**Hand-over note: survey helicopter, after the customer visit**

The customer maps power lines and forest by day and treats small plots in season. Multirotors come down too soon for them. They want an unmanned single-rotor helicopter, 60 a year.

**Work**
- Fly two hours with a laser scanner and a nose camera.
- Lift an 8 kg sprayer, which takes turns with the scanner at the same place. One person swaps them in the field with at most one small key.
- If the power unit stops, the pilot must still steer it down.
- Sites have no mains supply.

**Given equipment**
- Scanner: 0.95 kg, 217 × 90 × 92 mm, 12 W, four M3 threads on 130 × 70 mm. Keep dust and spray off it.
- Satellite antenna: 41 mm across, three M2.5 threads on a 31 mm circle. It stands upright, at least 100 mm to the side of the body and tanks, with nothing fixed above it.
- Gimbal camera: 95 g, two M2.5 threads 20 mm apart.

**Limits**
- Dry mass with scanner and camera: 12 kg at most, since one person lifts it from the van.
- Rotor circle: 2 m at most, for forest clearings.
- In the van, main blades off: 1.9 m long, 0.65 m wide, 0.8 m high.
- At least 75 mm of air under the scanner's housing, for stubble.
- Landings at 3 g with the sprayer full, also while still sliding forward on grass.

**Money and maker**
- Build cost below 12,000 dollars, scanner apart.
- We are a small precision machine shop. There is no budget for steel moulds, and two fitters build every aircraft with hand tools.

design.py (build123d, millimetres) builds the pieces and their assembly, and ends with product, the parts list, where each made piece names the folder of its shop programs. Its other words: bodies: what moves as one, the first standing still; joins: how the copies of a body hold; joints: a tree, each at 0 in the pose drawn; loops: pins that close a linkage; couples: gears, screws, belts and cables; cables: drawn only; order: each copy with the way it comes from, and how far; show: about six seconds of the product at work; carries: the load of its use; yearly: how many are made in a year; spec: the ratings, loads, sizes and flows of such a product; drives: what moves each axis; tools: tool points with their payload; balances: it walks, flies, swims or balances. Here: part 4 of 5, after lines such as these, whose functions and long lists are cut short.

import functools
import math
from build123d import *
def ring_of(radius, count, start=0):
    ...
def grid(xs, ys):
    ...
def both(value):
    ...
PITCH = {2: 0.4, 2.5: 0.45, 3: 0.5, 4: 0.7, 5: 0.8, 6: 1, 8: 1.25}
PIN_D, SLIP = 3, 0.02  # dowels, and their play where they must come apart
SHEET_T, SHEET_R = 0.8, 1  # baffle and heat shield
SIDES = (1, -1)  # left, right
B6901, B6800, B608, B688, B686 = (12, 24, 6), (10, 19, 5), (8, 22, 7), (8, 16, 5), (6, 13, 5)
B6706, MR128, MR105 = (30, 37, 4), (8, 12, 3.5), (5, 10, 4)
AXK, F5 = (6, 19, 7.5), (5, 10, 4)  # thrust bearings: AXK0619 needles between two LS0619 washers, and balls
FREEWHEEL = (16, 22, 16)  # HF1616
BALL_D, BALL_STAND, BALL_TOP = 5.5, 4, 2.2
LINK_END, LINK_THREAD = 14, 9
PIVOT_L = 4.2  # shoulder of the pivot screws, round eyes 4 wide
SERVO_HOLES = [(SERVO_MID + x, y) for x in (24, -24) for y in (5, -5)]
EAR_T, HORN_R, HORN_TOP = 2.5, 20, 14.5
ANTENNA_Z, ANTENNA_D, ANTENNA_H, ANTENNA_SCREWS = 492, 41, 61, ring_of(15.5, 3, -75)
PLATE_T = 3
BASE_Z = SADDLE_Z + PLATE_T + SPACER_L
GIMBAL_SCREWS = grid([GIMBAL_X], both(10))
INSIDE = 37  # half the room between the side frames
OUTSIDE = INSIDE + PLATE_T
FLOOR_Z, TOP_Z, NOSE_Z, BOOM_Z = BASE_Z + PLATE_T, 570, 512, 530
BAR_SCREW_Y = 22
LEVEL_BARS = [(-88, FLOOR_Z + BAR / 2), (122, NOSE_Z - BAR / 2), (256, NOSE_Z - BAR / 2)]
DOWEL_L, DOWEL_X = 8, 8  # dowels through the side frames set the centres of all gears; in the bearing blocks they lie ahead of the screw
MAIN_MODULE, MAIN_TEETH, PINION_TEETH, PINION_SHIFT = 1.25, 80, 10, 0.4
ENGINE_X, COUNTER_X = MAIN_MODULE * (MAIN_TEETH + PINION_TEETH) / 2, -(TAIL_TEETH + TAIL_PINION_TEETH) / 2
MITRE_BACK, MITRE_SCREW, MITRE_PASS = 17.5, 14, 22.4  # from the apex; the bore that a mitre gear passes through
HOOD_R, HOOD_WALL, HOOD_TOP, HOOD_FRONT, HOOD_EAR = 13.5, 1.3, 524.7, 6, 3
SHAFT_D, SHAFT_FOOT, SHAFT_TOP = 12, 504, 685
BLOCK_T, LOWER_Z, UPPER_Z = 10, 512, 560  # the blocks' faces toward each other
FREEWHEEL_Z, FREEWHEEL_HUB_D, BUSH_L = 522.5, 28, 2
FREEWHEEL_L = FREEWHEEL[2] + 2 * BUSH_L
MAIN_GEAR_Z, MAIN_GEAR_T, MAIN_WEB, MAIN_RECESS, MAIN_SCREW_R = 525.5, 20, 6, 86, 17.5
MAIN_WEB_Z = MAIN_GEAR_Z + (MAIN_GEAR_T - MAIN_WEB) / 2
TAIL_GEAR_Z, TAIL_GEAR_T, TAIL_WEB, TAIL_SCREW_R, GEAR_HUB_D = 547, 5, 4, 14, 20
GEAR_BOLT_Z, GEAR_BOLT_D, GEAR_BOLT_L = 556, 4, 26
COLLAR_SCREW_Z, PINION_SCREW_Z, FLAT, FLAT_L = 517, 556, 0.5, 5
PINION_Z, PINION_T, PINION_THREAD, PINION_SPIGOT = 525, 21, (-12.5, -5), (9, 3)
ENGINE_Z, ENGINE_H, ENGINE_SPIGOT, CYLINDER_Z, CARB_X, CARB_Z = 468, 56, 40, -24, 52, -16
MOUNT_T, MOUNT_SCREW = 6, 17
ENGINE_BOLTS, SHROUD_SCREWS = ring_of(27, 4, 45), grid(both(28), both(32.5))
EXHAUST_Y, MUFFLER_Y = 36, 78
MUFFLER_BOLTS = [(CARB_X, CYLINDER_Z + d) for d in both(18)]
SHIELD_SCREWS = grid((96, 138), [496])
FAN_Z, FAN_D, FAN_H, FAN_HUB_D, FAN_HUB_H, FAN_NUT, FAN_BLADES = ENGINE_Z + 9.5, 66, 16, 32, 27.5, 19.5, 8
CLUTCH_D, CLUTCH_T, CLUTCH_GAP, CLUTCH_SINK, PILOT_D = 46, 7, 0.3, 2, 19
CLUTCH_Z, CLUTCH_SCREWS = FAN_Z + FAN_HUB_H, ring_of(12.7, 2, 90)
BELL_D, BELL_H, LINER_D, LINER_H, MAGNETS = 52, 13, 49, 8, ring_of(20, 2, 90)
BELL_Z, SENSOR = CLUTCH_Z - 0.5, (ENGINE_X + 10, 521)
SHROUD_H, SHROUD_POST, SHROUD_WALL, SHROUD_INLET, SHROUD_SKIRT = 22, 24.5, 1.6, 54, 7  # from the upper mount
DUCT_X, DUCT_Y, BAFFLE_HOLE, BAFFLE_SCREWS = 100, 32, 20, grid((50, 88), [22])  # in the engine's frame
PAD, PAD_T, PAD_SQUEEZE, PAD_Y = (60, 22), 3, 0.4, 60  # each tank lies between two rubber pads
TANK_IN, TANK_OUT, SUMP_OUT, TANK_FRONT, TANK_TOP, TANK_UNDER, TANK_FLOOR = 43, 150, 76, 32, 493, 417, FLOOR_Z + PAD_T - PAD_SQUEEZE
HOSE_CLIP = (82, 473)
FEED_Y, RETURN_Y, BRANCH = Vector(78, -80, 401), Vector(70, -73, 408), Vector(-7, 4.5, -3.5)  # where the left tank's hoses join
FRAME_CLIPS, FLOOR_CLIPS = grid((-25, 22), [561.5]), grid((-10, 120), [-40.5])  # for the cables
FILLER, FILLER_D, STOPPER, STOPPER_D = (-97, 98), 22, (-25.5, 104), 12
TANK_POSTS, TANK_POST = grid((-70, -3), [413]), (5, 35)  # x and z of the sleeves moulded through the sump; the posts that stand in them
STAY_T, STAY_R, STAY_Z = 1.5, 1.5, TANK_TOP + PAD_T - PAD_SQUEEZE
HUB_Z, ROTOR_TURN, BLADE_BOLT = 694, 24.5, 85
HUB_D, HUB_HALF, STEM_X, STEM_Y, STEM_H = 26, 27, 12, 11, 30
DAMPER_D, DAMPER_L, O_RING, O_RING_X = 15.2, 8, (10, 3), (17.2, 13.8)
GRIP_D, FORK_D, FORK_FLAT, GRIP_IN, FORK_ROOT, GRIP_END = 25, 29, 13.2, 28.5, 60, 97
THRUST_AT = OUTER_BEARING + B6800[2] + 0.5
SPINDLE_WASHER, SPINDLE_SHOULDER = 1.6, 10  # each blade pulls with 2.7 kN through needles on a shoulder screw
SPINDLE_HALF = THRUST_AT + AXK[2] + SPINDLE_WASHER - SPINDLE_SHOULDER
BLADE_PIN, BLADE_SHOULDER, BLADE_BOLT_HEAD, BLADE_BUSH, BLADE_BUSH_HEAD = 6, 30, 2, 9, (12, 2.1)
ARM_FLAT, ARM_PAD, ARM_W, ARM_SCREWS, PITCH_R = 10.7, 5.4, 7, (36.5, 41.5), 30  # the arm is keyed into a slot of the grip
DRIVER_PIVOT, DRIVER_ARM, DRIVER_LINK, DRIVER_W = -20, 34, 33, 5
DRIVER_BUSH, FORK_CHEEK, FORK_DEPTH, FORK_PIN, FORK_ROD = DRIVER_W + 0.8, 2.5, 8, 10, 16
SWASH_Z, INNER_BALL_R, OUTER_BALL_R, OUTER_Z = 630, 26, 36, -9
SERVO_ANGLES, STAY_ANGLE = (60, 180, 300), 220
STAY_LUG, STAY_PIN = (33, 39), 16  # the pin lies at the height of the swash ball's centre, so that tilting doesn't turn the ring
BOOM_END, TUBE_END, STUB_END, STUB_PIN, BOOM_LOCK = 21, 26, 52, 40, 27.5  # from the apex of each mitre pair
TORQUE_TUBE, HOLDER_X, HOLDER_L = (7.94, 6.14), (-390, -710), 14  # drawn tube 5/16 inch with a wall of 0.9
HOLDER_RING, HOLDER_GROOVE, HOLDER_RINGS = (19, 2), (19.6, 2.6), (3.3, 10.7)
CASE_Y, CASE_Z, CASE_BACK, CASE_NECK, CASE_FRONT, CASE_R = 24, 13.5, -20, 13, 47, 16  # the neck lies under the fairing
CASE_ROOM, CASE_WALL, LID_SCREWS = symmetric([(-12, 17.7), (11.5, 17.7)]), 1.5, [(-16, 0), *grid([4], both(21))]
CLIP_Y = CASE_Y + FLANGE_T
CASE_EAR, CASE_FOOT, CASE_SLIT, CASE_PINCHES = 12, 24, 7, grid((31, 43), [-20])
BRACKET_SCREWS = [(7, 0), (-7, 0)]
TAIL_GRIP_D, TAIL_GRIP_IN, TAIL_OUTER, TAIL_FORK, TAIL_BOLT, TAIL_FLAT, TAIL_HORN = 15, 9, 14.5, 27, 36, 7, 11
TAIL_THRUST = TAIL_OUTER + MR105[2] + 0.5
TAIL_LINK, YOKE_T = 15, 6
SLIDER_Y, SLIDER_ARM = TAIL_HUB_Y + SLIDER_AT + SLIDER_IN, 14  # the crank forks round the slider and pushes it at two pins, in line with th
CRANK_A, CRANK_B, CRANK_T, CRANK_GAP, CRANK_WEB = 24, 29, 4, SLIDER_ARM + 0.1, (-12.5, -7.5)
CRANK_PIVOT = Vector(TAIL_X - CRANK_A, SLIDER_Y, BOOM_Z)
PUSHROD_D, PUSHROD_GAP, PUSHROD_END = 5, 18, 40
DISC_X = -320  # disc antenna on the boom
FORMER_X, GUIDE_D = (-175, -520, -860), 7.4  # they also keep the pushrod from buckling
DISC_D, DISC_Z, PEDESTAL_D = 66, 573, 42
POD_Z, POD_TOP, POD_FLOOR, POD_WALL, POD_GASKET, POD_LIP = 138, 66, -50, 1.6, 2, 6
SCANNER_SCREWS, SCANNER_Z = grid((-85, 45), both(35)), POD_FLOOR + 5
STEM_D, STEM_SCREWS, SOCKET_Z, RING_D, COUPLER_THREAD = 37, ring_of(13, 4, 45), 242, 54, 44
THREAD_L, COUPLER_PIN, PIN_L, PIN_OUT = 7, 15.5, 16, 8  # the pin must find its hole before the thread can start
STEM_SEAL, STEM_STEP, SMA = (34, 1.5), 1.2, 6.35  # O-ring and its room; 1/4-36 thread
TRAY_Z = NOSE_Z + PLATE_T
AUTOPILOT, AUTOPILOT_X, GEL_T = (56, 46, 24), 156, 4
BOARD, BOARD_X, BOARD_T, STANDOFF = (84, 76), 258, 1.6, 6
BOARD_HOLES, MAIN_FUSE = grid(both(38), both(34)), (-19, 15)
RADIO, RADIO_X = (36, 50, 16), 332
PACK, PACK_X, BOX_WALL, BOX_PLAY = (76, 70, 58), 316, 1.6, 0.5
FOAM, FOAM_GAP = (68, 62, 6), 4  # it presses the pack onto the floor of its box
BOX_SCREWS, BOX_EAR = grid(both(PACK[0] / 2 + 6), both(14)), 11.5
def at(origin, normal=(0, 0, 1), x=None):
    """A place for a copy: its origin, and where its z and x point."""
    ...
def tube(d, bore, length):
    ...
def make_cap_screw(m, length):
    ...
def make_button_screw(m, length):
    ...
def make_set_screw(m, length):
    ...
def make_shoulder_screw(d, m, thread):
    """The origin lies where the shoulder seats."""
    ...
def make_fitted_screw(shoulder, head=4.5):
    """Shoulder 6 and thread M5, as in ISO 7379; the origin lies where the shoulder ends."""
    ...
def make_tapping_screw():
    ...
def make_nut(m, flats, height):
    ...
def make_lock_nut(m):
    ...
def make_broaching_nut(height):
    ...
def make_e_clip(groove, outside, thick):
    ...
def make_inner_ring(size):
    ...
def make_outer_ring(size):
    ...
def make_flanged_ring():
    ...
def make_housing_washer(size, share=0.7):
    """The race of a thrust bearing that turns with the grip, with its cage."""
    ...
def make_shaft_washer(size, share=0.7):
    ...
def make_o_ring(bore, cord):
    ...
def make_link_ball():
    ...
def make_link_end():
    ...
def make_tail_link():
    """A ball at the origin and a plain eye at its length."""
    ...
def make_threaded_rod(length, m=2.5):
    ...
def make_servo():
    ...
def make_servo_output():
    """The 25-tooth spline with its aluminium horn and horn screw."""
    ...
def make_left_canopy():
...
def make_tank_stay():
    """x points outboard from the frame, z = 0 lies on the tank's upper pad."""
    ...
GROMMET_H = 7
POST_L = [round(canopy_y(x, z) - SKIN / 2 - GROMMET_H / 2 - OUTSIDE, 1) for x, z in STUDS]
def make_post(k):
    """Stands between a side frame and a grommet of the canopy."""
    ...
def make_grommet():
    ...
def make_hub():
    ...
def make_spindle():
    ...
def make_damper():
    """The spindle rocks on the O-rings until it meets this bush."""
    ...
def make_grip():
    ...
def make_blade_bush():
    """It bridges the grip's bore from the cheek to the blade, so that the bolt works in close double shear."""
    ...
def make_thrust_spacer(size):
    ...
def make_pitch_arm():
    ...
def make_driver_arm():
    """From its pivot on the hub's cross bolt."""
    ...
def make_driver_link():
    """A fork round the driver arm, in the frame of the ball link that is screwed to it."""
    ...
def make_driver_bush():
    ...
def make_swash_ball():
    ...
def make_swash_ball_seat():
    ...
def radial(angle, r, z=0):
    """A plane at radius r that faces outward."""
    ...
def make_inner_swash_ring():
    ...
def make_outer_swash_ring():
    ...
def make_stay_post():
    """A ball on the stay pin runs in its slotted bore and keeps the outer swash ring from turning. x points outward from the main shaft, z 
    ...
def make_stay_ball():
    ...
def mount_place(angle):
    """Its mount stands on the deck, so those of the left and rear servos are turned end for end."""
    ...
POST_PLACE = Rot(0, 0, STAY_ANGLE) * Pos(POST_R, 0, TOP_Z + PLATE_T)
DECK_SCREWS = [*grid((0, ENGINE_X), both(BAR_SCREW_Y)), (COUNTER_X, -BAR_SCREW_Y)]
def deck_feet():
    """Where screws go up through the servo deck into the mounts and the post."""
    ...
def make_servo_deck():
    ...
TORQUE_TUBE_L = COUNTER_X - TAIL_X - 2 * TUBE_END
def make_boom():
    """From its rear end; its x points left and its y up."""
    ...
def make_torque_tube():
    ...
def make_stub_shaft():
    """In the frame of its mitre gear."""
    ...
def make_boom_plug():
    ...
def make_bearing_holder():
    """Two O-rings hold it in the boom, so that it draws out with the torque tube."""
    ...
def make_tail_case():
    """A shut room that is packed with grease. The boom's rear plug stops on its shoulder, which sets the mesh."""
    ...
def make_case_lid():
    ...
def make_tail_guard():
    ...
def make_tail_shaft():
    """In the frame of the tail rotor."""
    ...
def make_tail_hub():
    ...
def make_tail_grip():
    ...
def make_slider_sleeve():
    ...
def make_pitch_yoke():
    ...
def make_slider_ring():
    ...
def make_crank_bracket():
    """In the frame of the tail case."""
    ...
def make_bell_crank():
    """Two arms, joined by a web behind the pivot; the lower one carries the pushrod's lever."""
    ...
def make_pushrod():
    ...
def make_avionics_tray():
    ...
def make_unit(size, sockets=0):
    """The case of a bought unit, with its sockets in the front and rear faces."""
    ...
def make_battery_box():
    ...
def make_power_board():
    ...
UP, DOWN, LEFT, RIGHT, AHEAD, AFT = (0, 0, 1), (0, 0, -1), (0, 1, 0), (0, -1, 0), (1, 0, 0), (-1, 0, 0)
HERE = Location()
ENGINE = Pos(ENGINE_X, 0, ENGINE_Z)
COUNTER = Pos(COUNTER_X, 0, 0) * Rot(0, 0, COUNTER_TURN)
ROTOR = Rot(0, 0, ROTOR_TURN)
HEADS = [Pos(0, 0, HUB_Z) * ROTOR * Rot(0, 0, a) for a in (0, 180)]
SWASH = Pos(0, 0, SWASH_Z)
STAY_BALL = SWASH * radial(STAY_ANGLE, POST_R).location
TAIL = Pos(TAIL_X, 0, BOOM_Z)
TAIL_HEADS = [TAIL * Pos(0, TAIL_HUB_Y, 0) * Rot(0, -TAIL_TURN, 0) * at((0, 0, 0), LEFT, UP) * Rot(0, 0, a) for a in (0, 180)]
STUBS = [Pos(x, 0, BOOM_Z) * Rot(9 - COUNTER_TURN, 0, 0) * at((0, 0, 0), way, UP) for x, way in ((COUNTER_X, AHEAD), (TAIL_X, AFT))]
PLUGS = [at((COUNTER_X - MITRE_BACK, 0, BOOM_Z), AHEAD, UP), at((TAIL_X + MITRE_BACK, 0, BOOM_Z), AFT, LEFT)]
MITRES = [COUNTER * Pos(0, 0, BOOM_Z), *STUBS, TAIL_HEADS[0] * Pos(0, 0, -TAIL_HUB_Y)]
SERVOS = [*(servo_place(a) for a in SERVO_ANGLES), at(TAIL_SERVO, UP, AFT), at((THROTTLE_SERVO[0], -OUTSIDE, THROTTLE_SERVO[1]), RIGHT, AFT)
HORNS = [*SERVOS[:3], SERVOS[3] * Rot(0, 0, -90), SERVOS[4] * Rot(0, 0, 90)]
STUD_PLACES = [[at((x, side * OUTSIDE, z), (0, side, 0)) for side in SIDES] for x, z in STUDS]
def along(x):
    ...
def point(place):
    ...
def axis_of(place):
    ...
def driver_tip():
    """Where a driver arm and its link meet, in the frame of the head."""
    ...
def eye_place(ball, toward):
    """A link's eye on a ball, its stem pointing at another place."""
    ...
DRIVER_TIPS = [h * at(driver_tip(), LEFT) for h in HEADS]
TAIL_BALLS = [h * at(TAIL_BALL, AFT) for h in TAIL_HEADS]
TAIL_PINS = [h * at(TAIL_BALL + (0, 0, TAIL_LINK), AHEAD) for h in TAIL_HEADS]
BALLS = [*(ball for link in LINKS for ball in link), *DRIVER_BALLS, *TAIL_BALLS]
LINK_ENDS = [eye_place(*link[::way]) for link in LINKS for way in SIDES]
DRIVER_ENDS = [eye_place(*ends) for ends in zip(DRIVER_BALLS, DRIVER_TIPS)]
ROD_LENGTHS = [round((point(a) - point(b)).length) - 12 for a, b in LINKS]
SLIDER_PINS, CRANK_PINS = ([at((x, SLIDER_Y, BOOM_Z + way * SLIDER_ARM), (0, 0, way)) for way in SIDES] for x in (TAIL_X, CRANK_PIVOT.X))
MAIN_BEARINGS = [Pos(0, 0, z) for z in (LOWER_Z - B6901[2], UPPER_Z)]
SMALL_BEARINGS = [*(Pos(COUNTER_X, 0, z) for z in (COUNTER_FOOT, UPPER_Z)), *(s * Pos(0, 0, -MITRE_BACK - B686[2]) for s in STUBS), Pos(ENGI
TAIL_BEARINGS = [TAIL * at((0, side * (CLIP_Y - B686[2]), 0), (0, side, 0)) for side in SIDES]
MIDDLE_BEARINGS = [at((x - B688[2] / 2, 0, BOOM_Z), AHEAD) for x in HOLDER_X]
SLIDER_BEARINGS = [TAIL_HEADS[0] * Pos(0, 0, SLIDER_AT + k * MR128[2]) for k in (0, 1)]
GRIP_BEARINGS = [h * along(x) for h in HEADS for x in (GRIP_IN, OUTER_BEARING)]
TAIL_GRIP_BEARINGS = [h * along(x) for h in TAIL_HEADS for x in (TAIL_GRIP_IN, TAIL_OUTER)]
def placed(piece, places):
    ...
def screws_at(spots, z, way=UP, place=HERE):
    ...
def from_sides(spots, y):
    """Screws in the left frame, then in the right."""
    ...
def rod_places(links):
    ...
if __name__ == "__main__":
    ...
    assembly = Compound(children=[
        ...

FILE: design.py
        *placed(make_button_screw(3, 6), [at((x, OUTSIDE + SHEET_T, z), LEFT) for x, z in SHIELD_SCREWS]),  # Shield screw
        Pos(ENGINE_X, 0, FAN_Z) * make_fan(),  # Fan-1
        Pos(ENGINE_X, 0, FAN_Z + FAN_NUT) * make_nut(8, 13, 6.8),  # Fan nut-1
        ENGINE * Pos(0, 0, MOUNT_T) * make_shroud(),  # Shroud-1
        *placed(make_button_screw(3, 30), screws_at(SHROUD_SCREWS, MOUNT_T + SHROUD_POST, UP, ENGINE)),  # Shroud screw
        ENGINE * make_baffle(),  # Baffle-1
        *placed(make_tapping_screw(), [ENGINE * p for p in from_sides(BAFFLE_SCREWS, DUCT_Y + SHEET_T)]),  # Baffle screw
        Pos(ENGINE_X, 0, CLUTCH_Z) * make_clutch(),  # Clutch-1
        *placed(make_button_screw(3, 10), screws_at(CLUTCH_SCREWS, CLUTCH_Z + CLUTCH_T - CLUTCH_SINK, UP, Pos(ENGINE_X, 0, 0))),  # Clutch screw
        Pos(ENGINE_X, 0, BELL_Z) * make_bell(),  # Clutch bell-1
        Pos(ENGINE_X, 0, BELL_Z) * make_liner(),  # Clutch liner-1
        *placed(tube(3, 0, 2), screws_at(MAGNETS, BELL_Z + BELL_H - 2, UP, Pos(ENGINE_X, 0, 0))),  # Speed magnet
        at((SENSOR[0], -OUTSIDE - 3, SENSOR[1]), LEFT) * tube(5, 0, 26),  # Speed sensor-1
        Pos(ENGINE_X, 0, PINION_Z) * Rot(0, 0, 180 / PINION_TEETH) * make_pinion(),  # Pinion-1
        Pos(ENGINE_X, 0, TOP_Z) * make_e_clip(6, 12, 0.7),  # Pinion clip-1
        Pos(ENGINE_X, 0, TOP_Z) * make_clutch_block(),  # Clutch block-1
        Pos(ENGINE_X, 0, TOP_Z - B608[2]) * make_inner_ring(B608),  # Pinion bearing inner-1
        Pos(ENGINE_X, 0, TOP_Z - B608[2]) * make_outer_ring(B608),  # Pinion bearing outer-1
        # Main drive
        *placed(make_bearing_block(), [at((0, 0, LOWER_Z)), at((0, 0, UPPER_Z), DOWN)]),  # Bearing block
        *placed(make_inner_ring(B6901), MAIN_BEARINGS),  # Main bearing inner
        *placed(make_outer_ring(B6901), MAIN_BEARINGS),  # Main bearing outer
        *placed(make_inner_ring(B686), SMALL_BEARINGS),  # Small bearing inner
        *placed(make_outer_ring(B686), SMALL_BEARINGS),  # Small bearing outer
        *placed(make_inner_ring(B688), MIDDLE_BEARINGS),  # Middle bearing inner
        *placed(make_outer_ring(B688), MIDDLE_BEARINGS),  # Middle bearing outer
        ROTOR * Pos(0, 0, SHAFT_FOOT) * make_main_shaft(),  # Main shaft-1
        Pos(0, 0, LOWER_Z) * make_collar(),  # Collar-1
        at((0, -SHAFT_D / 2 - 5, COLLAR_SCREW_Z), RIGHT) * make_set_screw(4, 5),  # Collar screw-1
        Pos(0, 0, FREEWHEEL_Z) * make_freewheel_hub(),  # Freewheel hub-1
        Pos(0, 0, FREEWHEEL_Z + BUSH_L) * tube(FREEWHEEL[1], FREEWHEEL[0], FREEWHEEL[2]),  # Freewheel-1
        *placed(make_freewheel_bush(), [Pos(0, 0, FREEWHEEL_Z + z) for z in (0, FREEWHEEL_L - BUSH_L)]),  # Freewheel bush
        ROTOR * Pos(0, 0, FREEWHEEL_Z) * make_freewheel_sleeve(),  # Freewheel sleeve-1
        Pos(0, 0, MAIN_GEAR_Z) * make_main_gear(),  # Main gear-1
        *placed(make_cap_screw(3, 10), screws_at(ring_of(MAIN_SCREW_R, 4), MAIN_WEB_Z + MAIN_WEB)),  # Main gear screw
        ROTOR * Pos(0, 0, TAIL_GEAR_Z) * make_gear_hub(),  # Gear hub-1
        ROTOR * Pos(0, 0, TAIL_GEAR_Z) * make_tail_gear(),  # Tail gear-1
        *placed(make_button_screw(3, 8), screws_at(ring_of(TAIL_SCREW_R, 4, 45), TAIL_GEAR_Z + TAIL_WEB, UP, ROTOR)),  # Tail gear screw
        ROTOR * at((0, -GEAR_HUB_D / 2, GEAR_BOLT_Z), RIGHT) * make_cap_screw(GEAR_BOLT_D, GEAR_BOLT_L),  # Gear bolt-1
        ROTOR * at((0, GEAR_HUB_D / 2, GEAR_BOLT_Z), LEFT) * make_lock_nut(GEAR_BOLT_D),  # Gear nut-1
        COUNTER * Pos(0, 0, COUNTER_FOOT) * make_countershaft(),  # Countershaft-1
        COUNTER * Pos(0, 0, TAIL_PINION_Z) * make_tail_pinion(),  # Tail pinion-1
        *placed(make_mitre_gear(), MITRES),  # Mitre gear
        Pos(COUNTER_X, 0, LOWER_Z) * make_mitre_hood(),  # Mitre hood-1
        *placed(make_button_screw(3, 10), screws_at(grid([COUNTER_X], both(BAR_SCREW_Y)), LOWER_Z + HOOD_EAR)),  # Hood screw
        *placed(make_set_screw(3, 4), [p * along(B686[0] / 2 - FLAT + 4) for p in (*(m * Pos(0, 0, -MITRE_SCREW) for m in MITRES), COUNTER * Pos(0, 0, PINION_SCREW_Z), TAIL_HEADS[0] * Rot(0, 0, 90))]),  # Set screw
        # Servos and links
        Pos(0, 0, TOP_Z) * make_servo_deck(),  # Servo deck-1
        *placed(make_button_screw(3, 10), screws_at(DECK_SCREWS, TOP_Z + PLATE_T)),  # Deck screw
        *placed(make_servo_mount(), [mount_place(a) for a in SERVO_ANGLES]),  # Servo mount
        *placed(make_button_screw(2.5, 8), screws_at(deck_feet(), TOP_Z, DOWN)),  # Mount screw
        SERVOS[3] * make_tail_servo_tray(),  # Tail servo tray-1
        *placed(make_servo(), SERVOS),  # Servo
        *placed(make_servo_output(), HORNS),  # Servo output
        *placed(make_cap_screw(2.5, 8), [p for s in SERVOS[:4] for p in screws_at(SERVO_HOLES, EAR_T, UP, s)]),  # Servo screw
        *placed(make_cap_screw(2.5, 8), screws_at(SERVO_HOLES, EAR_T, UP, SERVOS[4])),  # Throttle servo screw
        *placed(make_nut(2.5, 5, 2), screws_at(SERVO_HOLES, -PLATE_T, DOWN, SERVOS[4])),  # Throttle servo nut
        *placed(make_link_ball(), BALLS),  # Link ball
        *placed(make_cap_screw(2, 10), [b * Pos(0, 0, BALL_TOP) for b in BALLS]),  # Ball screw
        *placed(make_link_end(), [*LINK_ENDS, *DRIVER_ENDS]),  # Link end
        *placed(make_threaded_rod(ROD_LENGTHS[0]), rod_places((0, 1, 2))),  # Servo rod
        *placed(make_threaded_rod(ROD_LENGTHS[3]), rod_places((3, 4))),  # Pitch rod
        rod_places([5])[0] * make_threaded_rod(ROD_LENGTHS[5]),  # Throttle rod-1
        *placed(make_threaded_rod(PUSHROD_END), [e * at((6, 0, 0), AFT) for e in LINK_ENDS[12:]]),  # Pushrod end
        LINK_ENDS[12] * along(PUSHROD_GAP) * make_pushrod(),  # Pushrod-1
        # Swashplate and head
        POST_PLACE * make_stay_post(),  # Stay post-1
        SWASH * radial(STAY_ANGLE, STAY_LUG[0]).location * tube(PIN_D, 0, STAY_PIN),  # Stay pin-1
        STAY_BALL * make_stay_ball(),  # Stay ball-1
        SWASH * make_swash_ball(),  # Swash ball-1
        SWASH * make_swash_ball_seat(),  # Swash ball seat-1
        SWASH * ROTOR * make_inner_swash_ring(),  # Inner swash ring-1
        SWASH * Pos(0, 0, OUTER_Z) * make_outer_swash_ring(),  # Outer swash ring-1
        SWASH * Pos(0, 0, OUTER_Z - B6706[2] / 2) * make_inner_ring(B6706),  # Swash bearing inner-1
        SWASH * Pos(0, 0, OUTER_Z - B6706[2] / 2) * make_outer_ring(B6706),  # Swash bearing outer-1
        HEADS[0] * make_hub(),  # Hub-1
        HEADS[0] * at((0, -STEM_Y - DRIVER_BUSH, DRIVER_PIVOT), RIGHT) * make_cap_screw(4, 40),  # Hub bolt-1
        HEADS[1] * at((0, -STEM_Y - DRIVER_BUSH, DRIVER_PIVOT), RIGHT) * make_lock_nut(4),  # Hub nut-1
        *placed(make_driver_bush(), [h * at((0, -STEM_Y, DRIVER_PIVOT), RIGHT) for h in HEADS]),  # Driver bush
        *placed(make_driver_arm(), [h * Pos(0, 0, DRIVER_PIVOT) * Rot(0, math.degrees(math.asin((DRIVER_PIVOT - driver_tip().Z) / DRIVER_ARM)), 0) for h in HEADS]),  # Driver arm
        *placed(make_driver_link(), DRIVER_ENDS),  # Driver link
        *placed(make_threaded_rod(FORK_ROD), [e * at((6, 0, 0), AFT) for e in DRIVER_ENDS]),  # Driver rod
        *placed(tube(PIN_D, 0, FORK_PIN), [p * Pos(0, 0, -FORK_PIN / 2) for p in DRIVER_TIPS]),  # Driver pin
        *placed(make_shoulder_screw(3, 2, 4), [*(p * Pos(0, 0, -PIVOT_L / 2) for p in TAIL_PINS), *SLIDER_PINS]),  # Pivot screw
        HEADS[0] * along(0) * make_spindle(),  # Spindle-1
        *placed(make_o_ring(*O_RING), [h * along(x) for h in HEADS for x in O_RING_X]),  # Damper ring
        *placed(make_damper(), [h * along(HUB_HALF) for h in HEADS]),  # Damper
        *placed(make_grip(), HEADS),  # Grip
        *placed(make_inner_ring(B6800), GRIP_BEARINGS),  # Grip bearing inner
        *placed(make_outer_ring(B6800), GRIP_BEARINGS),  # Grip bearing outer
        *placed(make_thrust_spacer(B6800), [h * along(THRUST_AT - 0.5) for h in HEADS]),  # Thrust spacer
        *placed(make_housing_washer(AXK, 0.63), [h * along(THRUST_AT) for h in HEADS]),  # Thrust race
        *placed(make_shaft_washer(AXK, 0.63), [h * along(THRUST_AT) for h in HEADS]),  # Thrust washer
        *placed(tube(12, 6.4, SPINDLE_WASHER), [h * along(THRUST_AT + AXK[2]) for h in HEADS]),  # Spindle washer
        *placed(make_fitted_screw(SPINDLE_SHOULDER), [h * along(SPINDLE_HALF) for h in HEADS]),  # Spindle screw
        *placed(make_pitch_arm(), HEADS),  # Pitch arm
        *placed(make_cap_screw(2.5, 10), [h * at((x, -ARM_FLAT - ARM_PAD, 0), RIGHT) for h in HEADS for x in ARM_SCREWS]),  # Arm screw
        *placed(make_main_blade(), [h * Pos(BLADE_BOLT, 0, 0) for h in HEADS]),  # Main blade
        *placed(make_nose_weight(), [h * Pos(BLADE_BOLT, 0, 0) for h in HEADS]),  # Nose weight
        *placed(make_blade_bush(), [h * at((BLADE_BOLT, 0, way * FORK_FLAT), (0, 0, way)) for h in HEADS for way in SIDES]),  # Blade bush
        *placed(make_fitted_screw(BLADE_SHOULDER, BLADE_BOLT_HEAD), [h * Pos(BLADE_BOLT, 0, FORK_FLAT + BLADE_BUSH_HEAD[1] - BLADE_SHOULDER) for h in HEADS]),  # Blade bolt
        *placed(make_lock_nut(5), [h * at((BLADE_BOLT, 0, -FORK_FLAT - BLADE_BUSH_HEAD[1]), DOWN) for h in HEADS]),  # Blade nut
        # Boom and tail
        TAIL * along(BOOM_END) * make_boom(),  # Boom-1
        STUBS[1] * Pos(0, 0, -TUBE_END - TORQUE_TUBE_L) * make_torque_tube(),  # Torque tube-1
        *placed(make_stub_shaft(), STUBS),  # Stub shaft
        *placed(tube(2, 0, 8), [s * at((0, -4, -STUB_PIN), LEFT) for s in STUBS]),  # Stub pin
        *placed(make_boom_plug(), PLUGS),  # Boom plug
        *placed(make_bearing_holder(), [at((x - HOLDER_L / 2, 0, BOOM_Z), AHEAD) for x in HOLDER_X]),  # Bearing holder
        *placed(make_o_ring(*HOLDER_RING), [at((x - HOLDER_L / 2 + z, 0, BOOM_Z), AHEAD) for x in HOLDER_X for z in HOLDER_RINGS]),  # Holder ring
        TAIL * make_tail_case(),  # Tail case-1
        TAIL * Pos(0, 0, CASE_Z) * make_case_lid(),  # Case lid-1

        *placed(make_button_screw(2.5, 6), screws_at(LID_SCREWS, CASE_Z + CASE_WALL, UP, TAIL)),  # Lid screw
        TAIL * at((0, PLATE_T / 2, 0), RIGHT) * make_tail_guard(),  # Tail guard-1
        *placed(make_cap_screw(3, 14), [TAIL * at((x, CASE_EAR, z), LEFT) for x, z in CASE_PINCHES]),  # Case screw
        *placed(make_inner_ring(B686), TAIL_BEARINGS),  # Tail bearing inner
        *placed(make_flanged_ring(), TAIL_BEARINGS),  # Tail bearing outer
        TAIL_HEADS[0] * make_tail_shaft(),  # Tail shaft-1
        *placed(make_e_clip(5, 11, 0.7), [TAIL * at((0, y, 0), (0, y, 0)) for y in both(CLIP_Y)]),  # Tail shaft clip
        TAIL_HEADS[0] * make_tail_hub(),  # Tail hub-1
        *placed(make_tail_grip(), TAIL_HEADS),  # Tail grip
        *placed(make_inner_ring(MR105), TAIL_GRIP_BEARINGS),  # Tail grip bearing inner
        *placed(make_outer_ring(MR105), TAIL_GRIP_BEARINGS),  # Tail grip bearing outer
        *placed(make_thrust_spacer(MR105), [h * along(TAIL_THRUST - 0.5) for h in TAIL_HEADS]),  # Tail thrust spacer
        *placed(make_housing_washer(F5), [h * along(TAIL_THRUST) for h in TAIL_HEADS]),  # Tail thrust race
        *placed(make_shaft_washer(F5), [h * along(TAIL_THRUST) for h in TAIL_HEADS]),  # Tail thrust washer
        *placed(tube(7, 3.2, 0.5), [h * along(TAIL_THRUST + F5[2]) for h in TAIL_HEADS]),  # Tail grip washer
        *placed(make_cap_screw(3, 6), [h * along(TAIL_THRUST + F5[2] + 0.5) for h in TAIL_HEADS]),  # Tail grip screw
        *placed(make_tail_blade(), [h * Pos(TAIL_BOLT, 0, 0) for h in TAIL_HEADS]),  # Tail blade
        *placed(make_button_screw(3, 20), [h * at((TAIL_BOLT, 0, -TAIL_FLAT), DOWN) for h in TAIL_HEADS]),  # Tail blade bolt
        *placed(make_lock_nut(3), [h * Pos(TAIL_BOLT, 0, TAIL_FLAT) for h in TAIL_HEADS]),  # Tail blade nut
        *placed(make_tail_link(), [eye_place(*ends) for ends in zip(TAIL_BALLS, TAIL_PINS)]),  # Tail link
        TAIL_HEADS[0] * Pos(0, 0, TAIL_LINK) * make_slider_sleeve(),  # Slider sleeve-1
        TAIL_HEADS[0] * Pos(0, 0, TAIL_LINK) * make_pitch_yoke(),  # Pitch yoke-1
        *placed(make_inner_ring(MR128), SLIDER_BEARINGS),  # Slider bearing inner
        *placed(make_outer_ring(MR128), SLIDER_BEARINGS),  # Slider bearing outer
        TAIL * at((0, SLIDER_Y, 0), RIGHT) * make_slider_ring(),  # Slider ring-1
        TAIL * make_crank_bracket(),  # Crank bracket-1
        *placed(make_button_screw(3, 14), [TAIL * at((-2 * CRANK_A - CASE_BACK, y, z), AFT) for y, z in BRACKET_SCREWS]),  # Bracket screw
        Pos(CRANK_PIVOT) * make_bell_crank(),  # Bell crank-1
        *placed(make_shoulder_screw(4, 3, 5), CRANK_PINS),  # Crank screw
        # Fuel
        HERE * make_left_tank(),  # Left tank-1
        HERE * make_right_tank(),  # Right tank-1
        *placed(make_tank_pad(), [Pos(COUNTER_X / 2, y, z) for y in both(PAD_Y) for z in (FLOOR_Z, STAY_Z - PAD_T)]),  # Tank pad
        *placed(make_tank_post(), from_sides(TANK_POSTS, OUTSIDE)),  # Tank post
        *placed(make_button_screw(3, 10), [p * at((0, 0, 0), DOWN) for p in from_sides(TANK_POSTS, INSIDE)]),  # Tank post screw
        *placed(make_tank_bush(), [p * end for p in from_sides(TANK_POSTS, OUTSIDE) for end in (at((0, 0, 0), DOWN), Pos(0, 0, TANK_POST[1]))]),  # Tank bush
        *placed(tube(9, 3.2, 0.8), from_sides(TANK_POSTS, OUTSIDE + TANK_POST[1])),  # Tank washer
        *placed(make_button_screw(3, 8), from_sides(TANK_POSTS, OUTSIDE + TANK_POST[1] + 0.8)),  # Tank screw
        *placed(make_tank_stay(), [at((COUNTER_X / 2, side * OUTSIDE, STAY_Z), UP, (0, side, 0)) for side in SIDES]),  # Tank stay
        *placed(make_button_screw(3, 10), from_sides(STAY_SCREWS, OUTSIDE + STAY_T)),  # Stay screw
        *placed(make_stopper(), [Pos(STOPPER[0], y, TANK_TOP) for y in both(STOPPER[1])]),  # Stopper
        *placed(make_filler_neck(), [Pos(FILLER[0], y, TANK_TOP) for y in both(FILLER[1])]),  # Filler neck
        *placed(make_filler_cap(), [Pos(FILLER[0], y, TANK_TOP + 36) for y in both(FILLER[1])]),  # Filler cap
        *placed(make_hose_clip(), [at((TANK_FRONT, y, HOSE_CLIP[1]), AHEAD) for y in both(HOSE_CLIP[0])]),  # Hose clip
        *placed(make_hose_joint(), [Pos(p) for p in (FEED_Y, RETURN_Y)]),  # Hose joint
        # Avionics
        Pos(0, 0, NOSE_Z) * make_avionics_tray(),  # Avionics tray-1
        *placed(make_button_screw(3, 10), screws_at(grid([x for x, _ in LEVEL_BARS[1:]], both(BAR_SCREW_Y)), TRAY_Z)),  # Tray screw
        Pos(AUTOPILOT_X, 0, TRAY_Z) * make_unit((*AUTOPILOT[:2], GEL_T)),  # Gel pad-1
        Pos(AUTOPILOT_X, 0, TRAY_Z + GEL_T) * make_unit(AUTOPILOT, 4),  # Autopilot-1
        Pos(RADIO_X, 0, TRAY_Z) * make_unit(RADIO, 3),  # Radio-1
        *placed(make_broaching_nut(STANDOFF), screws_at(BOARD_HOLES, TRAY_Z, UP, Pos(BOARD_X, 0, 0))),  # Standoff
        Pos(BOARD_X, 0, TRAY_Z + STANDOFF) * make_power_board(),  # Power board-1
        *placed(make_button_screw(3, 6), screws_at(BOARD_HOLES, TRAY_Z + STANDOFF + BOARD_T, UP, Pos(BOARD_X, 0, 0))),  # Board screw
        Pos(PACK_X, 0, NOSE_Z) * make_battery_box(),  # Battery box-1
        Pos(PACK_X, 0, NOSE_Z - FOAM_GAP - PACK[2]) * make_unit(PACK),  # Battery-1
        Pos(PACK_X, 0, NOSE_Z - FOAM[2]) * make_unit(FOAM),  # Battery foam-1
        *placed(make_broaching_nut(1.5), screws_at(BOX_SCREWS, TRAY_Z, UP, Pos(PACK_X, 0, 0))),  # Box nut
        *placed(make_button_screw(3, 16), screws_at(BOX_SCREWS, NOSE_Z - BOX_EAR, DOWN, Pos(PACK_X, 0, 0))),  # Box screw
        *placed(make_hose_clip(), [*(at((x, OUTSIDE, z), LEFT, UP) for x, z in FRAME_CLIPS), *(at((x, y, BASE_Z), DOWN, LEFT) for x, y in FLOOR_CLIPS)]),  # Cable clip
        # Skin
        HERE * make_left_canopy(),  # Left canopy-1
        HERE * make_right_canopy(),  # Right canopy-1
        *placed(make_post(0), STUD_PLACES[0]),  # Upper post
        *placed(make_post(1), STUD_PLACES[1]),  # Rear post
        *placed(make_post(2), STUD_PLACES[2]),  # Front post
        *placed(make_button_screw(3, 8), [p * at((0, 0, -PLATE_T), DOWN) for pair in STUD_PLACES[::2] for p in pair]),  # Post screw
        *placed(make_threaded_rod(14, 3), [p * Pos(0, 0, 5) for p in STUD_PLACES[1]]),  # Post stud
        *placed(make_grommet(), [p * Pos(0, 0, length) for pair, length in zip(STUD_PLACES, POST_L) for p in pair]),  # Grommet
        *placed(tube(4, 3.1, GROMMET_H), [p * Pos(0, 0, length) for pair, length in zip(STUD_PLACES, POST_L) for p in pair]),  # Grommet sleeve
        *placed(make_button_screw(3, 12), [p * Pos(0, 0, length + GROMMET_H) for pair, length in zip(STUD_PLACES, POST_L) for p in pair]),  # Canopy screw
        HERE * make_left_fairing(),  # Left fairing-1
        HERE * make_right_fairing(),  # Right fairing-1
        Pos(FORMER_X[0], 0, BOOM_Z) * make_former(FORMER_X[0]),  # Front former-1
        Pos(FORMER_X[1], 0, BOOM_Z) * make_former(FORMER_X[1]),  # Middle former-1
        Pos(FORMER_X[2], 0, BOOM_Z) * make_former(FORMER_X[2]),  # Rear former-1
        HERE * make_fin(),  # Fin-1
        HERE * make_pedestal(),  # Pedestal-1
        Pos(DISC_X, 0, DISC_Z) * make_disc_antenna(),  # Disc antenna-1
    ])

ALU, ALU7, ALU5, POM, LAMINATE = "aluminium 6061-T6", "aluminium 7075-T6", "aluminium 5052-H32", "acetal (POM)", "phenolic laminate"
STEEL, CASE_STEEL = "alloy steel 42CrMo4", "case-hardening steel 16MnCr5"
BLACK, CARBON, GREY = "#222224 anodised aluminium", "#37353a anodised aluminium", "#b4b9b8 paint"
ENGINE_UNIT = "air-cooled two-stroke petrol engine 29 cc 2.2 kW with magneto and diaphragm carburettor"
SERVO_UNIT = "brushless servo 40 x 20 low profile, 7.4 V, 3.2 N m, with horn"
LINK_UNIT = "nylon ball link with 5.5 mm steel ball"
SWASH_UNIT = "spherical plain bearing GE12C, 12 x 22"
GIMBAL_UNIT = "gimbal camera with brushless pan motor and tilt motor, 7.4 V 4 W"
SWITCH_UNIT = "locking toggle switch 3 A with 6 mm bush"
BLADE_UNIT = "carbon main blade 800 x 70 with lead nose weight, root 14 with a 6 mm bush, one of a matched pair"
THRUST_UNIT = "needle thrust bearing AXK0619 with two LS0619 washers, 6 x 19 x 7.5, 15 kN static"
CLIP_UNIT = "adhesive clip for two 5 mm lines"


def made(folder, material, finish, **more):
    return {"folder": folder, "material": material, "finish": finish, **more}


def printed(folder, finish="#2c2c30 plastic"):
    return made(folder, "PA12", finish)


def laminate(folder):
    return made(folder, LAMINATE, "#26262a plastic")


def bought(name):
    return {"bought": name}


def black(name):
    return {"bought": name, "finish": "blackened steel"}


def unit(name, grams, finish="black plastic", material="plastic", **more):
    return {"bought": name, "grams": grams, "finish": finish, "material": material, **more}


def male(d, start, end, pitch=None):
    return {"male": True, "d": d, "pitch": pitch or PITCH[d], "from": start, "to": end}


def female(d, start, end, pitch=None):
    return {**male(d, start, end, pitch), "male": False}


ENGINE_THREADS = [*(female(4, (x, y, z), (x, y, z + way * 9)) for x, y in ENGINE_BOLTS for z, way in ((0, -1), (-ENGINE_H, 1))),
                  *(female(5, (x, EXHAUST_Y, z), (x, EXHAUST_Y - 12, z)) for x, z in MUFFLER_BOLTS)]

PIECES = {
    "Elbow": printed("elbow"),
    "Leg": made("leg", ALU, CARBON),
    "Cross tube": made("cross_tube", ALU, CARBON),
    "Brace tee": printed("brace_tee"),
    "Brace": made("brace", ALU, CARBON),
    "Skid tee": printed("skid_tee"),
    "Skid": made("skid", ALU, CARBON),
    "Skid tip": printed("skid_tip"),
    "Foot": bought("FOOT 20x4"),
    "Pinch screw": bought("ISO4762 M3x16"),
    "Pinch nut": bought("ISO10511 M3"),
    "Mast clamp": printed("mast_clamp"),
    "Outrigger": made("outrigger", ALU, CARBON),
    "Mast knuckle": printed("mast_knuckle"),
    "Mast": made("mast", ALU, CARBON),
    "Mast plug": unit("rubber plug for a 20 x 1 tube, with a cable hole", 1, "black rubber", "rubber EPDM"),
    "Antenna cup": printed("antenna_cup"),
    "Helical antenna": unit("helical GNSS antenna 41 x 61, 3.3 V", 35, "dark grey plastic", threads=[female(2.5, (x, y, 0), (x, y, 6)) for x, y in ANTENNA_SCREWS]),
    "Antenna screw": black("ISO4762 M2.5x8"),
    "Strap": unit("hook and loop strap 18 wide", 1, "black fabric", "fabric"),
    "Tube clamp": made("tube_clamp", ALU, BLACK),
    "Saddle plate": laminate("saddle_plate"),
    "Deck plate": laminate("deck_plate"),
    "Clamp bolt": black("ISO4762 M3x55"),
    "Clamp nut": bought("ISO10511 M3"),
    "Front spacer": made("front_spacer", ALU, "aluminium"),
    "Rear spacer": made("rear_spacer", ALU, "aluminium"),
    "Deck bolt": black("ISO4762 M3x40"),
    "Spacer screw": black("ISO7380 M3x8"),
    "Rod clamp": made("rod_clamp", ALU, BLACK),
    "Rod clamp screw": black("ISO4762 M3x10"),
    "Hanger screw": black("ISO7380 M3x8"),
    "Payload rod": made("payload_rod", ALU, CARBON),
    "Payload plate": made("payload_plate", ALU, BLACK),
    "Lead grommet": unit("rubber grommet 7 x 10 for 3 mm plate", 0.6, "black rubber", "rubber EPDM"),
    "Whip antenna": unit("2.4 GHz whip antenna with bulkhead stud", 9, threads=[male(6, (0, 0, 0), (0, 0, 8))]),
    "Whip nut": bought("ISO4035 M6"),
    "Coupler": made("coupler", ALU, BLACK, threads=[male(COUPLER_THREAD, (0, 0, 0), (0, 0, THREAD_L), 1)]),
    "Coupler screw": black("ISO7380 M3x10"),
    "Coupler pin": bought(f"ISO2338 3x{PIN_L}"),
    "Lock ring": made("lock_ring", ALU, BLACK, threads=[female(COUPLER_THREAD, (0, 0, 0), (0, 0, THREAD_L), 1)]),
    "Pod stem": made("pod_stem", ALU, BLACK),
    "Ring screw": bought("ISO4026 M3x6"),
    "Spring contacts": unit("potted spring-pin connector, 8 ways of 3 A", 7),
    "Contact pads": unit("potted pad connector, 8 ways of 3 A", 3),
    "Stem seal": bought("ORING 34x1.5"),
    "Stem screw": bought("ISO4762 M3x10"),
    "Pod lid": printed("pod_lid", "white paint"),
    "Pod tub": printed("pod_tub", "white paint"),
    "Pod gasket": made("pod_gasket", "foam", "black rubber"),
    "Antenna jack": unit("sealed SMA bulkhead jack", 3, "brass", "brass", threads=[male(SMA, (0, 0, -POD_WALL), (0, 0, 8), 0.7)]),
    "Jack nut": unit("SMA panel nut 1/4-36", 0.3, "brass", "brass", threads=[female(SMA, (0, 0, 0), (0, 0, 1.6), 0.7)]),
    "Pod insert": bought("INSERT M3x4"),
    "Pod screw": bought("ISO4762 M3x10"),
    "Front pane": made("front_pane", "acrylic", "black plastic"),
    "Chin pane": made("chin_pane", "acrylic", "black plastic"),
    "Patch antenna": unit("adhesive patch antenna 46 x 38 x 10", 25),
    "Laser scanner": unit("survey laser scanner 6 to 26 V 12 W", 950, "dark grey paint", "aluminium", threads=[female(3, (x, y, 0), (x, y, 7)) for x, y in SCANNER_SCREWS]),
    "Scanner screw": bought("ISO7380 M3x10"),
    "Gimbal base": unit(GIMBAL_UNIT, 35, threads=[female(2.5, (0, y, 0), (0, y, -6)) for _, y in GIMBAL_SCREWS]),
    "Gimbal yoke": unit(GIMBAL_UNIT, 25),
    "Camera": unit(GIMBAL_UNIT, 35),
    "Gimbal screw": black("ISO7380 M2.5x8"),
    "Side frame": made("side_frame", ALU, BLACK),
    "Frame dowel": bought(f"ISO2338 3x{DOWEL_L}"),
    "Frame screw": black("ISO7380 M3x10"),
    "Base plate": laminate("base_plate"),
    "Base screw": black("ISO7380 M3x10"),
    "Rail": made("rail", ALU, "#d9a441 anodised aluminium"),
    "Rail screw": black("ISO7380 M3x10"),
    "Cross bar": made("cross_bar", ALU, BLACK),
    "Switch panel": laminate("switch_panel"),
    "Panel screw": black("ISO7380 M3x10"),
    "Main switch": unit(SWITCH_UNIT, 6, "steel", "steel", threads=[male(6, (0, 0, -PLATE_T), (0, 0, 5), 0.75)]),
    "Stop switch": unit(SWITCH_UNIT, 6, "steel", "steel", threads=[male(6, (0, 0, -PLATE_T), (0, 0, 5), 0.75)]),
    "Switch nut": unit("panel nut M6 x 0.75", 0.3, "steel", "steel", threads=[female(6, (0, 0, 0), (0, 0, 1.6), 0.75)]),
    "Boom socket": made("boom_socket", ALU, BLACK),
    "Boom lock screw": black("ISO7380 M3x10"),
    "Boom clamp": made("boom_clamp", ALU, BLACK),
    "Boom clamp screw": black("ISO4762 M3x14"),
    "Engine": unit(ENGINE_UNIT, 1320, "aluminium", "aluminium", threads=ENGINE_THREADS),
    "Crankshaft": unit(ENGINE_UNIT, 110, "steel", "steel", threads=[male(8, (0, 0, FAN_Z - ENGINE_Z + FAN_NUT - 0.5), (0, 0, FAN_Z - ENGINE_Z + FAN_HUB_H))]),
    "Throttle lever": unit(ENGINE_UNIT, 6, "steel", "steel", threads=[female(2, (0, HORN_R, 0), (0, HORN_R, -3))]),
    "Engine mount": made("engine_mount", ALU, "aluminium"),
    "Engine screw": black("ISO7380 M4x12"),
    "Recoil starter": unit("recoil starter for a 29 cc engine", 120),
    "Starter screw": black("ISO4762 M4x16"),
    "Muffler": unit("aluminium muffler for a 29 cc two-stroke, with gasket", 170, "aluminium", "aluminium"),
    "Muffler screw": black("ISO4762 M5x50"),
    "Heat shield": made("heat_shield", ALU5, "aluminium"),
    "Shield screw": black("ISO7380 M3x6"),
    "Fan": made("fan", ALU, "aluminium"),
    "Fan nut": bought("ISO4032 M8"),
    "Shroud": printed("shroud"),
    "Shroud screw": black("ISO7380 M3x30"),
    "Baffle": made("baffle", ALU5, "aluminium"),
    "Baffle screw": bought("TAPPING 2.9x9.5"),
    "Clutch": made("clutch", STEEL, "blackened steel"),
    "Clutch screw": black("ISO7380 M3x10"),
    "Clutch bell": made("clutch_bell", ALU, "aluminium", threads=[female(8, (0, 0, LINER_H), (0, 0, PINION_Z - BELL_Z - PINION_SPIGOT[1] - 0.5))]),
    "Clutch liner": made("clutch_liner", LAMINATE, "brown plastic"),
    "Speed magnet": bought("MAGNET 3x2"),
    "Speed sensor": unit("Hall speed sensor 5 x 26, 5 V", 4),
    "Pinion": made("pinion", STEEL, "steel", threads=[male(8, *((0, 0, z) for z in PINION_THREAD))]),
    "Pinion clip": bought("DIN6799 6"),
    "Clutch block": made("clutch_block", ALU, BLACK),
    "Pinion bearing inner": bought("BEARING 608"),
    "Pinion bearing outer": bought("BEARING 608"),
    "Bearing block": made("bearing_block", ALU, BLACK),
    "Main bearing inner": bought("BEARING 6901"),
    "Main bearing outer": bought("BEARING 6901"),
    "Small bearing inner": bought("BEARING 686"),
    "Small bearing outer": bought("BEARING 686"),
    "Middle bearing inner": bought("BEARING 688"),
    "Middle bearing outer": bought("BEARING 688"),
    "Main shaft": made("main_shaft", STEEL, "steel"),
    "Collar": made("collar", ALU, "aluminium"),
    "Collar screw": bought("ISO4026 M4x5"),
    "Freewheel hub": made("freewheel_hub", "aluminium 7075-T6", "aluminium"),
    "Freewheel": unit("HF1616 drawn-cup roller clutch, 16 x 22 x 16, 20 N m", 14, "steel", "steel"),
    "Freewheel bush": made("freewheel_bush", "phosphor bronze", "bronze"),
    "Freewheel sleeve": made("freewheel_sleeve", CASE_STEEL, "steel"),
    "Main gear": made("main_gear", POM, "white plastic"),
    "Main gear screw": black("ISO4762 M3x10"),
    "Gear hub": made("gear_hub", ALU, "aluminium"),
    "Tail gear": made("tail_gear", POM, "white plastic"),
    "Tail gear screw": black("ISO7380 M3x8"),
    "Gear bolt": unit("fitted bolt M4 x 26, class 12.9, ground shank 19", 3.5, "blackened steel", "steel", threads=[male(4, (0, 0, -19), (0, 0, -GEAR_BOLT_L))]),
    "Gear nut": bought("ISO10511 M4"),
    "Countershaft": made("countershaft", STEEL, "steel"),
    "Tail pinion": made("tail_pinion", STEEL, "blackened steel"),
    "Mitre gear": unit("steel mitre gear, module 1, 20 teeth, bore 6", 11, "steel", "steel", threads=[female(3, (3, 0, -MITRE_SCREW), (7, 0, -MITRE_SCREW))]),
    "Mitre hood": printed("mitre_hood"),
    "Hood screw": black("ISO7380 M3x10"),
    "Set screw": bought("ISO4026 M3x4"),
    "Servo deck": made("servo_deck", ALU, BLACK),
    "Deck screw": black("ISO7380 M3x10"),
    "Servo mount": made("servo_mount", ALU, BLACK),
    "Mount screw": black("ISO7380 M2.5x8"),
    "Tail servo tray": made("tail_servo_tray", ALU, BLACK),
    "Servo": unit(SERVO_UNIT, 58, material="aluminium"),
    "Servo output": unit(SERVO_UNIT, 6, "aluminium", "aluminium", threads=[female(2, (-HORN_R, 0, HORN_TOP), (-HORN_R, 0, HORN_TOP - 3))]),
    "Servo screw": black("ISO4762 M2.5x8"),
    "Throttle servo screw": black("ISO4762 M2.5x8"),
    "Throttle servo nut": bought("ISO4032 M2.5"),
    "Link ball": unit(LINK_UNIT, 0.5, "steel", "steel"),
    "Ball screw": black("ISO4762 M2x10"),
    "Link end": unit(LINK_UNIT, 0.3, threads=[female(2.5, (LINK_END, 0, 0), (LINK_END - LINK_THREAD, 0, 0))]),
    "Servo rod": bought(f"ROD M2.5x{ROD_LENGTHS[0]}"),
    "Pitch rod": bought(f"ROD M2.5x{ROD_LENGTHS[3]}"),
    "Throttle rod": bought(f"ROD M2.5x{ROD_LENGTHS[5]}"),
    "Pushrod end": bought(f"ROD M2.5x{PUSHROD_END}"),
    "Pushrod": made("pushrod", ALU, CARBON),
    "Stay post": made("stay_post", ALU, BLACK),
    "Stay pin": bought(f"ISO2338 3x{STAY_PIN}"),
    "Stay ball": unit("brass link ball 5.5 with a 3 mm bore", 0.4, "brass", "brass"),
    "Swash ball": unit(SWASH_UNIT, 7, "steel", "steel"),
    "Swash ball seat": unit(SWASH_UNIT, 8, "steel", "steel"),
    "Inner swash ring": made("inner_swash_ring", ALU, "aluminium"),
    "Outer swash ring": made("outer_swash_ring", ALU, BLACK),
    "Swash bearing inner": unit("ball bearing 6706 ZZ, 30 x 37 x 4", 4, "steel", "steel"),
    "Swash bearing outer": unit("ball bearing 6706 ZZ, 30 x 37 x 4", 4, "steel", "steel"),
    "Hub": made("hub", ALU7, BLACK),
    "Hub bolt": bought("ISO4762 M4x40"),
    "Hub nut": bought("ISO10511 M4"),
    "Driver bush": made("driver_bush", "brass C360", "brass"),
    "Driver arm": made("driver_arm", ALU, BLACK),
    "Driver link": made("driver_link", ALU, BLACK),
    "Driver rod": bought(f"ROD M2.5x{FORK_ROD}"),
    "Driver pin": bought(f"ISO2338 3x{FORK_PIN}"),
    "Pivot screw": unit("shoulder screw 3 x 4.2, M2", 0.6, "steel", "steel", threads=[male(2, (0, 0, 0), (0, 0, -4))]),
    "Spindle": made("spindle", STEEL, "steel"),
    "Damper ring": bought("ORING 10x3"),
    "Damper": made("damper", POM, "black plastic"),
    "Grip": made("grip", ALU7, BLACK),
    "Grip bearing inner": bought("BEARING 6800"),
    "Grip bearing outer": bought("BEARING 6800"),
    "Thrust spacer": unit("shim ring 14 x 18.8 x 0.5", 0.5, "steel", "steel"),
    "Thrust race": unit(THRUST_UNIT, 7, "steel", "steel"),
    "Thrust washer": unit(THRUST_UNIT, 5, "steel", "steel"),
    "Spindle washer": bought("ISO7089 M6"),
    "Spindle screw": unit("shoulder screw 6 x 10, M5, ISO 7379, 12.9", 5.9, "blackened steel", "steel", threads=[male(5, (0, 0, 0), (0, 0, -9.5))]),
    "Pitch arm": made("pitch_arm", ALU, BLACK),
    "Arm screw": black("ISO4762 M2.5x10"),
    "Main blade": unit(BLADE_UNIT, 170, "#a09c98 paint", "carbon fibre"),
    "Nose weight": unit(BLADE_UNIT, 94, "dark grey paint", "lead"),
    "Blade bush": made("blade_bush", STEEL, "blackened steel"),
    "Blade bolt": unit("low-head shoulder screw 6 x 30, M5, 12.9", 9, "blackened steel", "steel", threads=[male(5, (0, 0, 0), (0, 0, -9.5))]),
    "Blade nut": bought("ISO7040 M5"),
    "Boom": made("boom", ALU, BLACK),
    "Torque tube": made("torque_tube", ALU, "aluminium"),
    "Stub shaft": made("stub_shaft", STEEL, "steel"),
    "Stub pin": bought("ISO2338 2x8"),
    "Boom plug": made("boom_plug", ALU, "aluminium"),
    "Bearing holder": made("bearing_holder", LAMINATE, "brown plastic"),
    "Holder ring": bought("ORING 19x2"),
    "Tail case": made("tail_case", ALU, BLACK),
    "Case lid": made("case_lid", ALU, BLACK),
    "Lid screw": black("ISO7380 M2.5x6"),
    "Tail guard": made("tail_guard", ALU7, BLACK),
    "Case screw": black("ISO4762 M3x14"),
    "Tail bearing inner": unit("flanged ball bearing F686 ZZ, 6 x 13 x 5", 1, "steel", "steel"),
    "Tail bearing outer": unit("flanged ball bearing F686 ZZ, 6 x 13 x 5", 2, "steel", "steel"),
    "Tail shaft": made("tail_shaft", STEEL, "steel"),
    "Tail shaft clip": bought("DIN6799 5"),
    "Tail hub": made("tail_hub", STEEL, "blackened steel"),
    "Tail grip": made("tail_grip", ALU7, BLACK),
    "Tail grip bearing inner": unit("ball bearing MR105 ZZ, 5 x 10 x 4", 0.6, "steel", "steel"),
    "Tail grip bearing outer": unit("ball bearing MR105 ZZ, 5 x 10 x 4", 0.6, "steel", "steel"),
    "Tail thrust spacer": unit("shim ring 7.6 x 9.8 x 0.5", 0.1, "steel", "steel"),
    "Tail thrust race": unit("thrust ball bearing F5-10M, 5 x 10 x 4", 0.8, "steel", "steel"),
    "Tail thrust washer": unit("thrust ball bearing F5-10M, 5 x 10 x 4", 0.4, "steel", "steel"),
    "Tail grip washer": bought("ISO7089 M3"),
    "Tail grip screw": black("ISO4762 M3x6"),
    "Tail blade": unit("carbon tail blade 120 x 32, root 5 with a 3 mm bush, one of a matched pair", 8, "#d8d8d4 paint", "carbon fibre"),
    "Tail blade bolt": unit("blade bolt M3 x 20, class 12.9, low head, plain shank 13.5", 1.3, "blackened steel", "steel", threads=[male(3, (0, 0, -13.5), (0, 0, -20))]),
    "Tail blade nut": bought("ISO10511 M3"),
    "Tail link": unit(LINK_UNIT, 0.3),
    "Slider sleeve": made("slider_sleeve", "phosphor bronze", "bronze"),
    "Pitch yoke": made("pitch_yoke", ALU, BLACK),
    "Slider bearing inner": unit("ball bearing MR128 ZZ, 8 x 12 x 3.5", 0.5, "steel", "steel"),
    "Slider bearing outer": unit("ball bearing MR128 ZZ, 8 x 12 x 3.5", 0.5, "steel", "steel"),
    "Slider ring": made("slider_ring", ALU, BLACK),
    "Crank bracket": made("crank_bracket", ALU, BLACK),
    "Bracket screw": black("ISO7380 M3x14"),
    "Bell crank": made("bell_crank", ALU, BLACK),
    "Crank screw": unit("shoulder screw 4 x 4.2, M3", 1, "steel", "steel", threads=[male(3, (0, 0, 0), (0, 0, -5))]),
    "Left tank": made("left_tank", "PA6", "#ece8e0 plastic"),
    "Right tank": made("right_tank", "PA6", "#ece8e0 plastic"),
    "Tank pad": made("tank_pad", "rubber NBR", "black rubber"),
    "Tank post": unit("round standoff 5 x 35, M3 at both ends", 4.6, "steel", "steel", threads=[female(3, (0, 0, z), (0, 0, z + way * 9)) for z, way in ((0, 1), (TANK_POST[1], -1))]),
    "Tank post screw": black("ISO7380 M3x10"),
    "Tank bush": unit("flanged rubber bush 5 x 7 x 8, flange 10 x 3", 0.4, "black rubber", "rubber NBR"),
    "Tank washer": unit("large washer ISO7093 M3, 9 x 0.8", 0.35, "blackened steel", "steel"),
    "Tank screw": black("ISO7380 M3x8"),
    "Tank stay": made("tank_stay", ALU5, BLACK),
    "Stay screw": black("ISO7380 M3x10"),
    "Stopper": unit("expanding tank stopper with feed and return nipples, felt clunk and hose", 16, material="rubber FKM"),
    "Filler neck": unit("nylon spin-weld filler neck M24 x 2", 10, material="PA6", threads=[male(24, (0, 0, 25), (0, 0, 36), 2)]),
    "Filler cap": unit("vented fuel cap M24 x 2", 7, threads=[female(24, (0, 0, -11), (0, 0, 0), 2)]),
    "Hose clip": unit(CLIP_UNIT, 0.7, "white plastic"),
    "Hose joint": unit("barbed Y for 3 mm fuel hose", 0.4, material="acetal (POM)"),
    "Avionics tray": laminate("avionics_tray"),
    "Tray screw": black("ISO7380 M3x10"),
    "Gel pad": unit("adhesive silicone gel pad 56 x 46 x 4", 10, "grey rubber", "silicone"),
    "Autopilot": unit("helicopter autopilot with gyros, barometer and governor, 5 V 4 W", 75, "#d06a1c paint", "aluminium"),
    "Radio": unit("control, telemetry and video radio 2.4 GHz, 5 V 3 W", 40, "dark grey paint", "aluminium"),
    "Standoff": unit("knurled broaching standoff KFE-M3-6 for laminate", 0.9, "steel", "steel", threads=[female(3, (0, 0, STANDOFF), (0, 0, -1.5))]),
    "Power board": made("power_board", "FR4", "green plastic"),
    "Board screw": bought("ISO7380 M3x6"),
    "Battery box": printed("battery_box"),
    "Battery": unit("lithium-ion battery pack 2S6P 7.4 V 20.4 Ah with 35 A protection board and thermistor", 590, "blue plastic"),
    "Battery foam": unit("adhesive foam pad 68 x 62 x 6", 2, "black rubber", "foam"),
    "Box nut": unit("knurled broaching nut KF2-M3 for laminate", 0.3, "steel", "steel", threads=[female(3, (0, 0, 1.5), (0, 0, -1.5))]),
    "Box screw": black("ISO7380 M3x16"),
    "Cable clip": unit(CLIP_UNIT, 0.7),
    "Left canopy": made("left_canopy", "ASA", GREY, flexible=True),
    "Right canopy": made("right_canopy", "ASA", GREY, flexible=True),
    "Upper post": made("upper_post", ALU, "aluminium"),
    "Rear post": made("rear_post", ALU, "aluminium"),
    "Front post": made("front_post", ALU, "aluminium"),
    "Post screw": black("ISO7380 M3x8"),
    "Post stud": bought("ROD M3x14"),
    "Grommet": unit("canopy grommet 4 x 7 x 9", 0.4, "black rubber", "rubber NBR"),
    "Grommet sleeve": unit("brass spacer sleeve 3.1 x 4 x 7", 0.3, "brass", "brass"),
    "Canopy screw": black("ISO7380 M3x12"),
    "Left fairing": made("left_fairing", "ASA", GREY),
    "Right fairing": made("right_fairing", "ASA", GREY),
    "Front former": printed("front_former"),
    "Middle former": printed("middle_former"),
    "Rear former": printed("rear_former"),
    "Fin": printed("fin", GREY),
    "Pedestal": printed("pedestal"),
    "Disc antenna": unit("disc GNSS antenna with compass, 5 V", 45, "dark grey plastic"),
}


def every(name, count):
    return [f"{name}-{k + 1}" for k in range(count)]


def some(name, *numbers):
    return [f"{name}-{k}" for k in numbers]


def one(*names):
    return [f"{name}-1" for name in names]


def nth(k, *names):
    return [f"{name}-{k}" for name in names]


def balls(*numbers):
    return [*some("Link ball", *numbers), *some("Ball screw", *numbers)]


def rings(name, k):
    return nth(k, f"{name} inner", f"{name} outer")


def xyz(vector, digits=4):
    return [round(v, digits) for v in vector]


def hinge(name, on, moves, place, **more):
    return {"name": name, "type": "hinge", "on": on, "moves": moves, "at": xyz(point(place)), "axis": xyz(axis_of(place), 7), **more}


def ball_loop(first, second, place):
    return {"between": [first, second], "type": "ball", "at": xyz(point(place)), "axis": xyz(axis_of(place), 7)}


def put(copies, way=UP, travel=40, **more):
    way = axis_of(way) if isinstance(way, Location) else Vector(way).normalized()
    return {"put": [copies] if isinstance(copies, str) else copies, "from": xyz(way, 7), "travel": travel, **more}


def group(name, first, *steps):
    return {"group": name, "steps": [{"put": [first] if isinstance(first, str) else first}, *steps]}


def flipped(place):
    return -axis_of(place)


PAIR = (1, 2)
SERVO_NAMES = ["left swash servo", "rear swash servo", "right swash servo", "tail servo", "throttle servo"]
LINK_NAMES = ["left servo link", "rear servo link", "right servo link", "pitch link 1", "pitch link 2", "throttle link", "tail pushrod"]
LINK_RODS = [["Servo rod-1"], ["Servo rod-2"], ["Servo rod-3"], ["Pitch rod-1"], ["Pitch rod-2"], ["Throttle rod-1"], ["Pushrod end-1", "Pushrod-1", "Pushrod end-2"]]
LINK_BODIES = [*((f"{name} horn", "outer swash ring") for name in SERVO_NAMES[:3]), *(("inner swash ring", f"grip {k}") for k in PAIR),
               ("throttle servo horn", "throttle lever"), ("tail servo horn", "bell crank")]

# The freewheel is taken as locked, as under power: in autorotation the main gear stands and the shaft runs on in it.
# The spindle's slight rocking on its O-rings is left out too
BODIES = {
    "airframe": ["Side frame-1"],
    "main rotor": [*one("Main shaft", "Collar", "Collar screw", "Freewheel hub", "Freewheel", "Freewheel sleeve", "Main gear", "Gear hub", "Tail gear", "Gear bolt", "Gear nut", "Hub", "Hub bolt", "Hub nut", "Spindle"),
                   *every("Freewheel bush", 2), *every("Main gear screw", 4), *every("Tail gear screw", 4), *every("Main bearing inner", 2), *every("Driver bush", 2), *every("Damper ring", 4), *every("Damper", 2),
                   *every("Grip bearing inner", 4), *every("Thrust washer", 2), *every("Spindle washer", 2), *every("Spindle screw", 2)],
    "crankshaft": [*one("Crankshaft", "Fan", "Fan nut", "Clutch"), *every("Clutch screw", 2), "Small bearing outer-5"],
    "clutch bell": [*one("Clutch bell", "Clutch liner", "Pinion", "Pinion clip", "Pinion bearing inner"), *every("Speed magnet", 2), "Small bearing inner-5"],
    "countershaft": [*one("Countershaft", "Tail pinion", "Mitre gear"), *some("Set screw", 1, 5), *some("Small bearing inner", 1, 2)],
    "torque tube": ["Torque tube-1", *every("Stub shaft", 2), *every("Stub pin", 2), *some("Mitre gear", 2, 3), *some("Set screw", 2, 3), *some("Small bearing inner", 3, 4), *every("Middle bearing inner", 2)],
    "tail rotor": [*one("Tail shaft", "Tail hub"), *every("Tail shaft clip", 2), "Mitre gear-4", *some("Set screw", 4, 6), *every("Tail bearing inner", 2),
                   *every("Tail grip bearing inner", 4), *every("Tail thrust washer", 2), *every("Tail grip washer", 2), *every("Tail grip screw", 2)],
    "swash ball": ["Swash ball-1"],
    "inner swash ring": [*one("Inner swash ring", "Swash ball seat", "Swash bearing inner"), *balls(7, 9, 15, 16)],
    "outer swash ring": [*one("Outer swash ring", "Swash bearing outer", "Stay pin"), *balls(2, 4, 6)],
    "stay ball": ["Stay ball-1"],
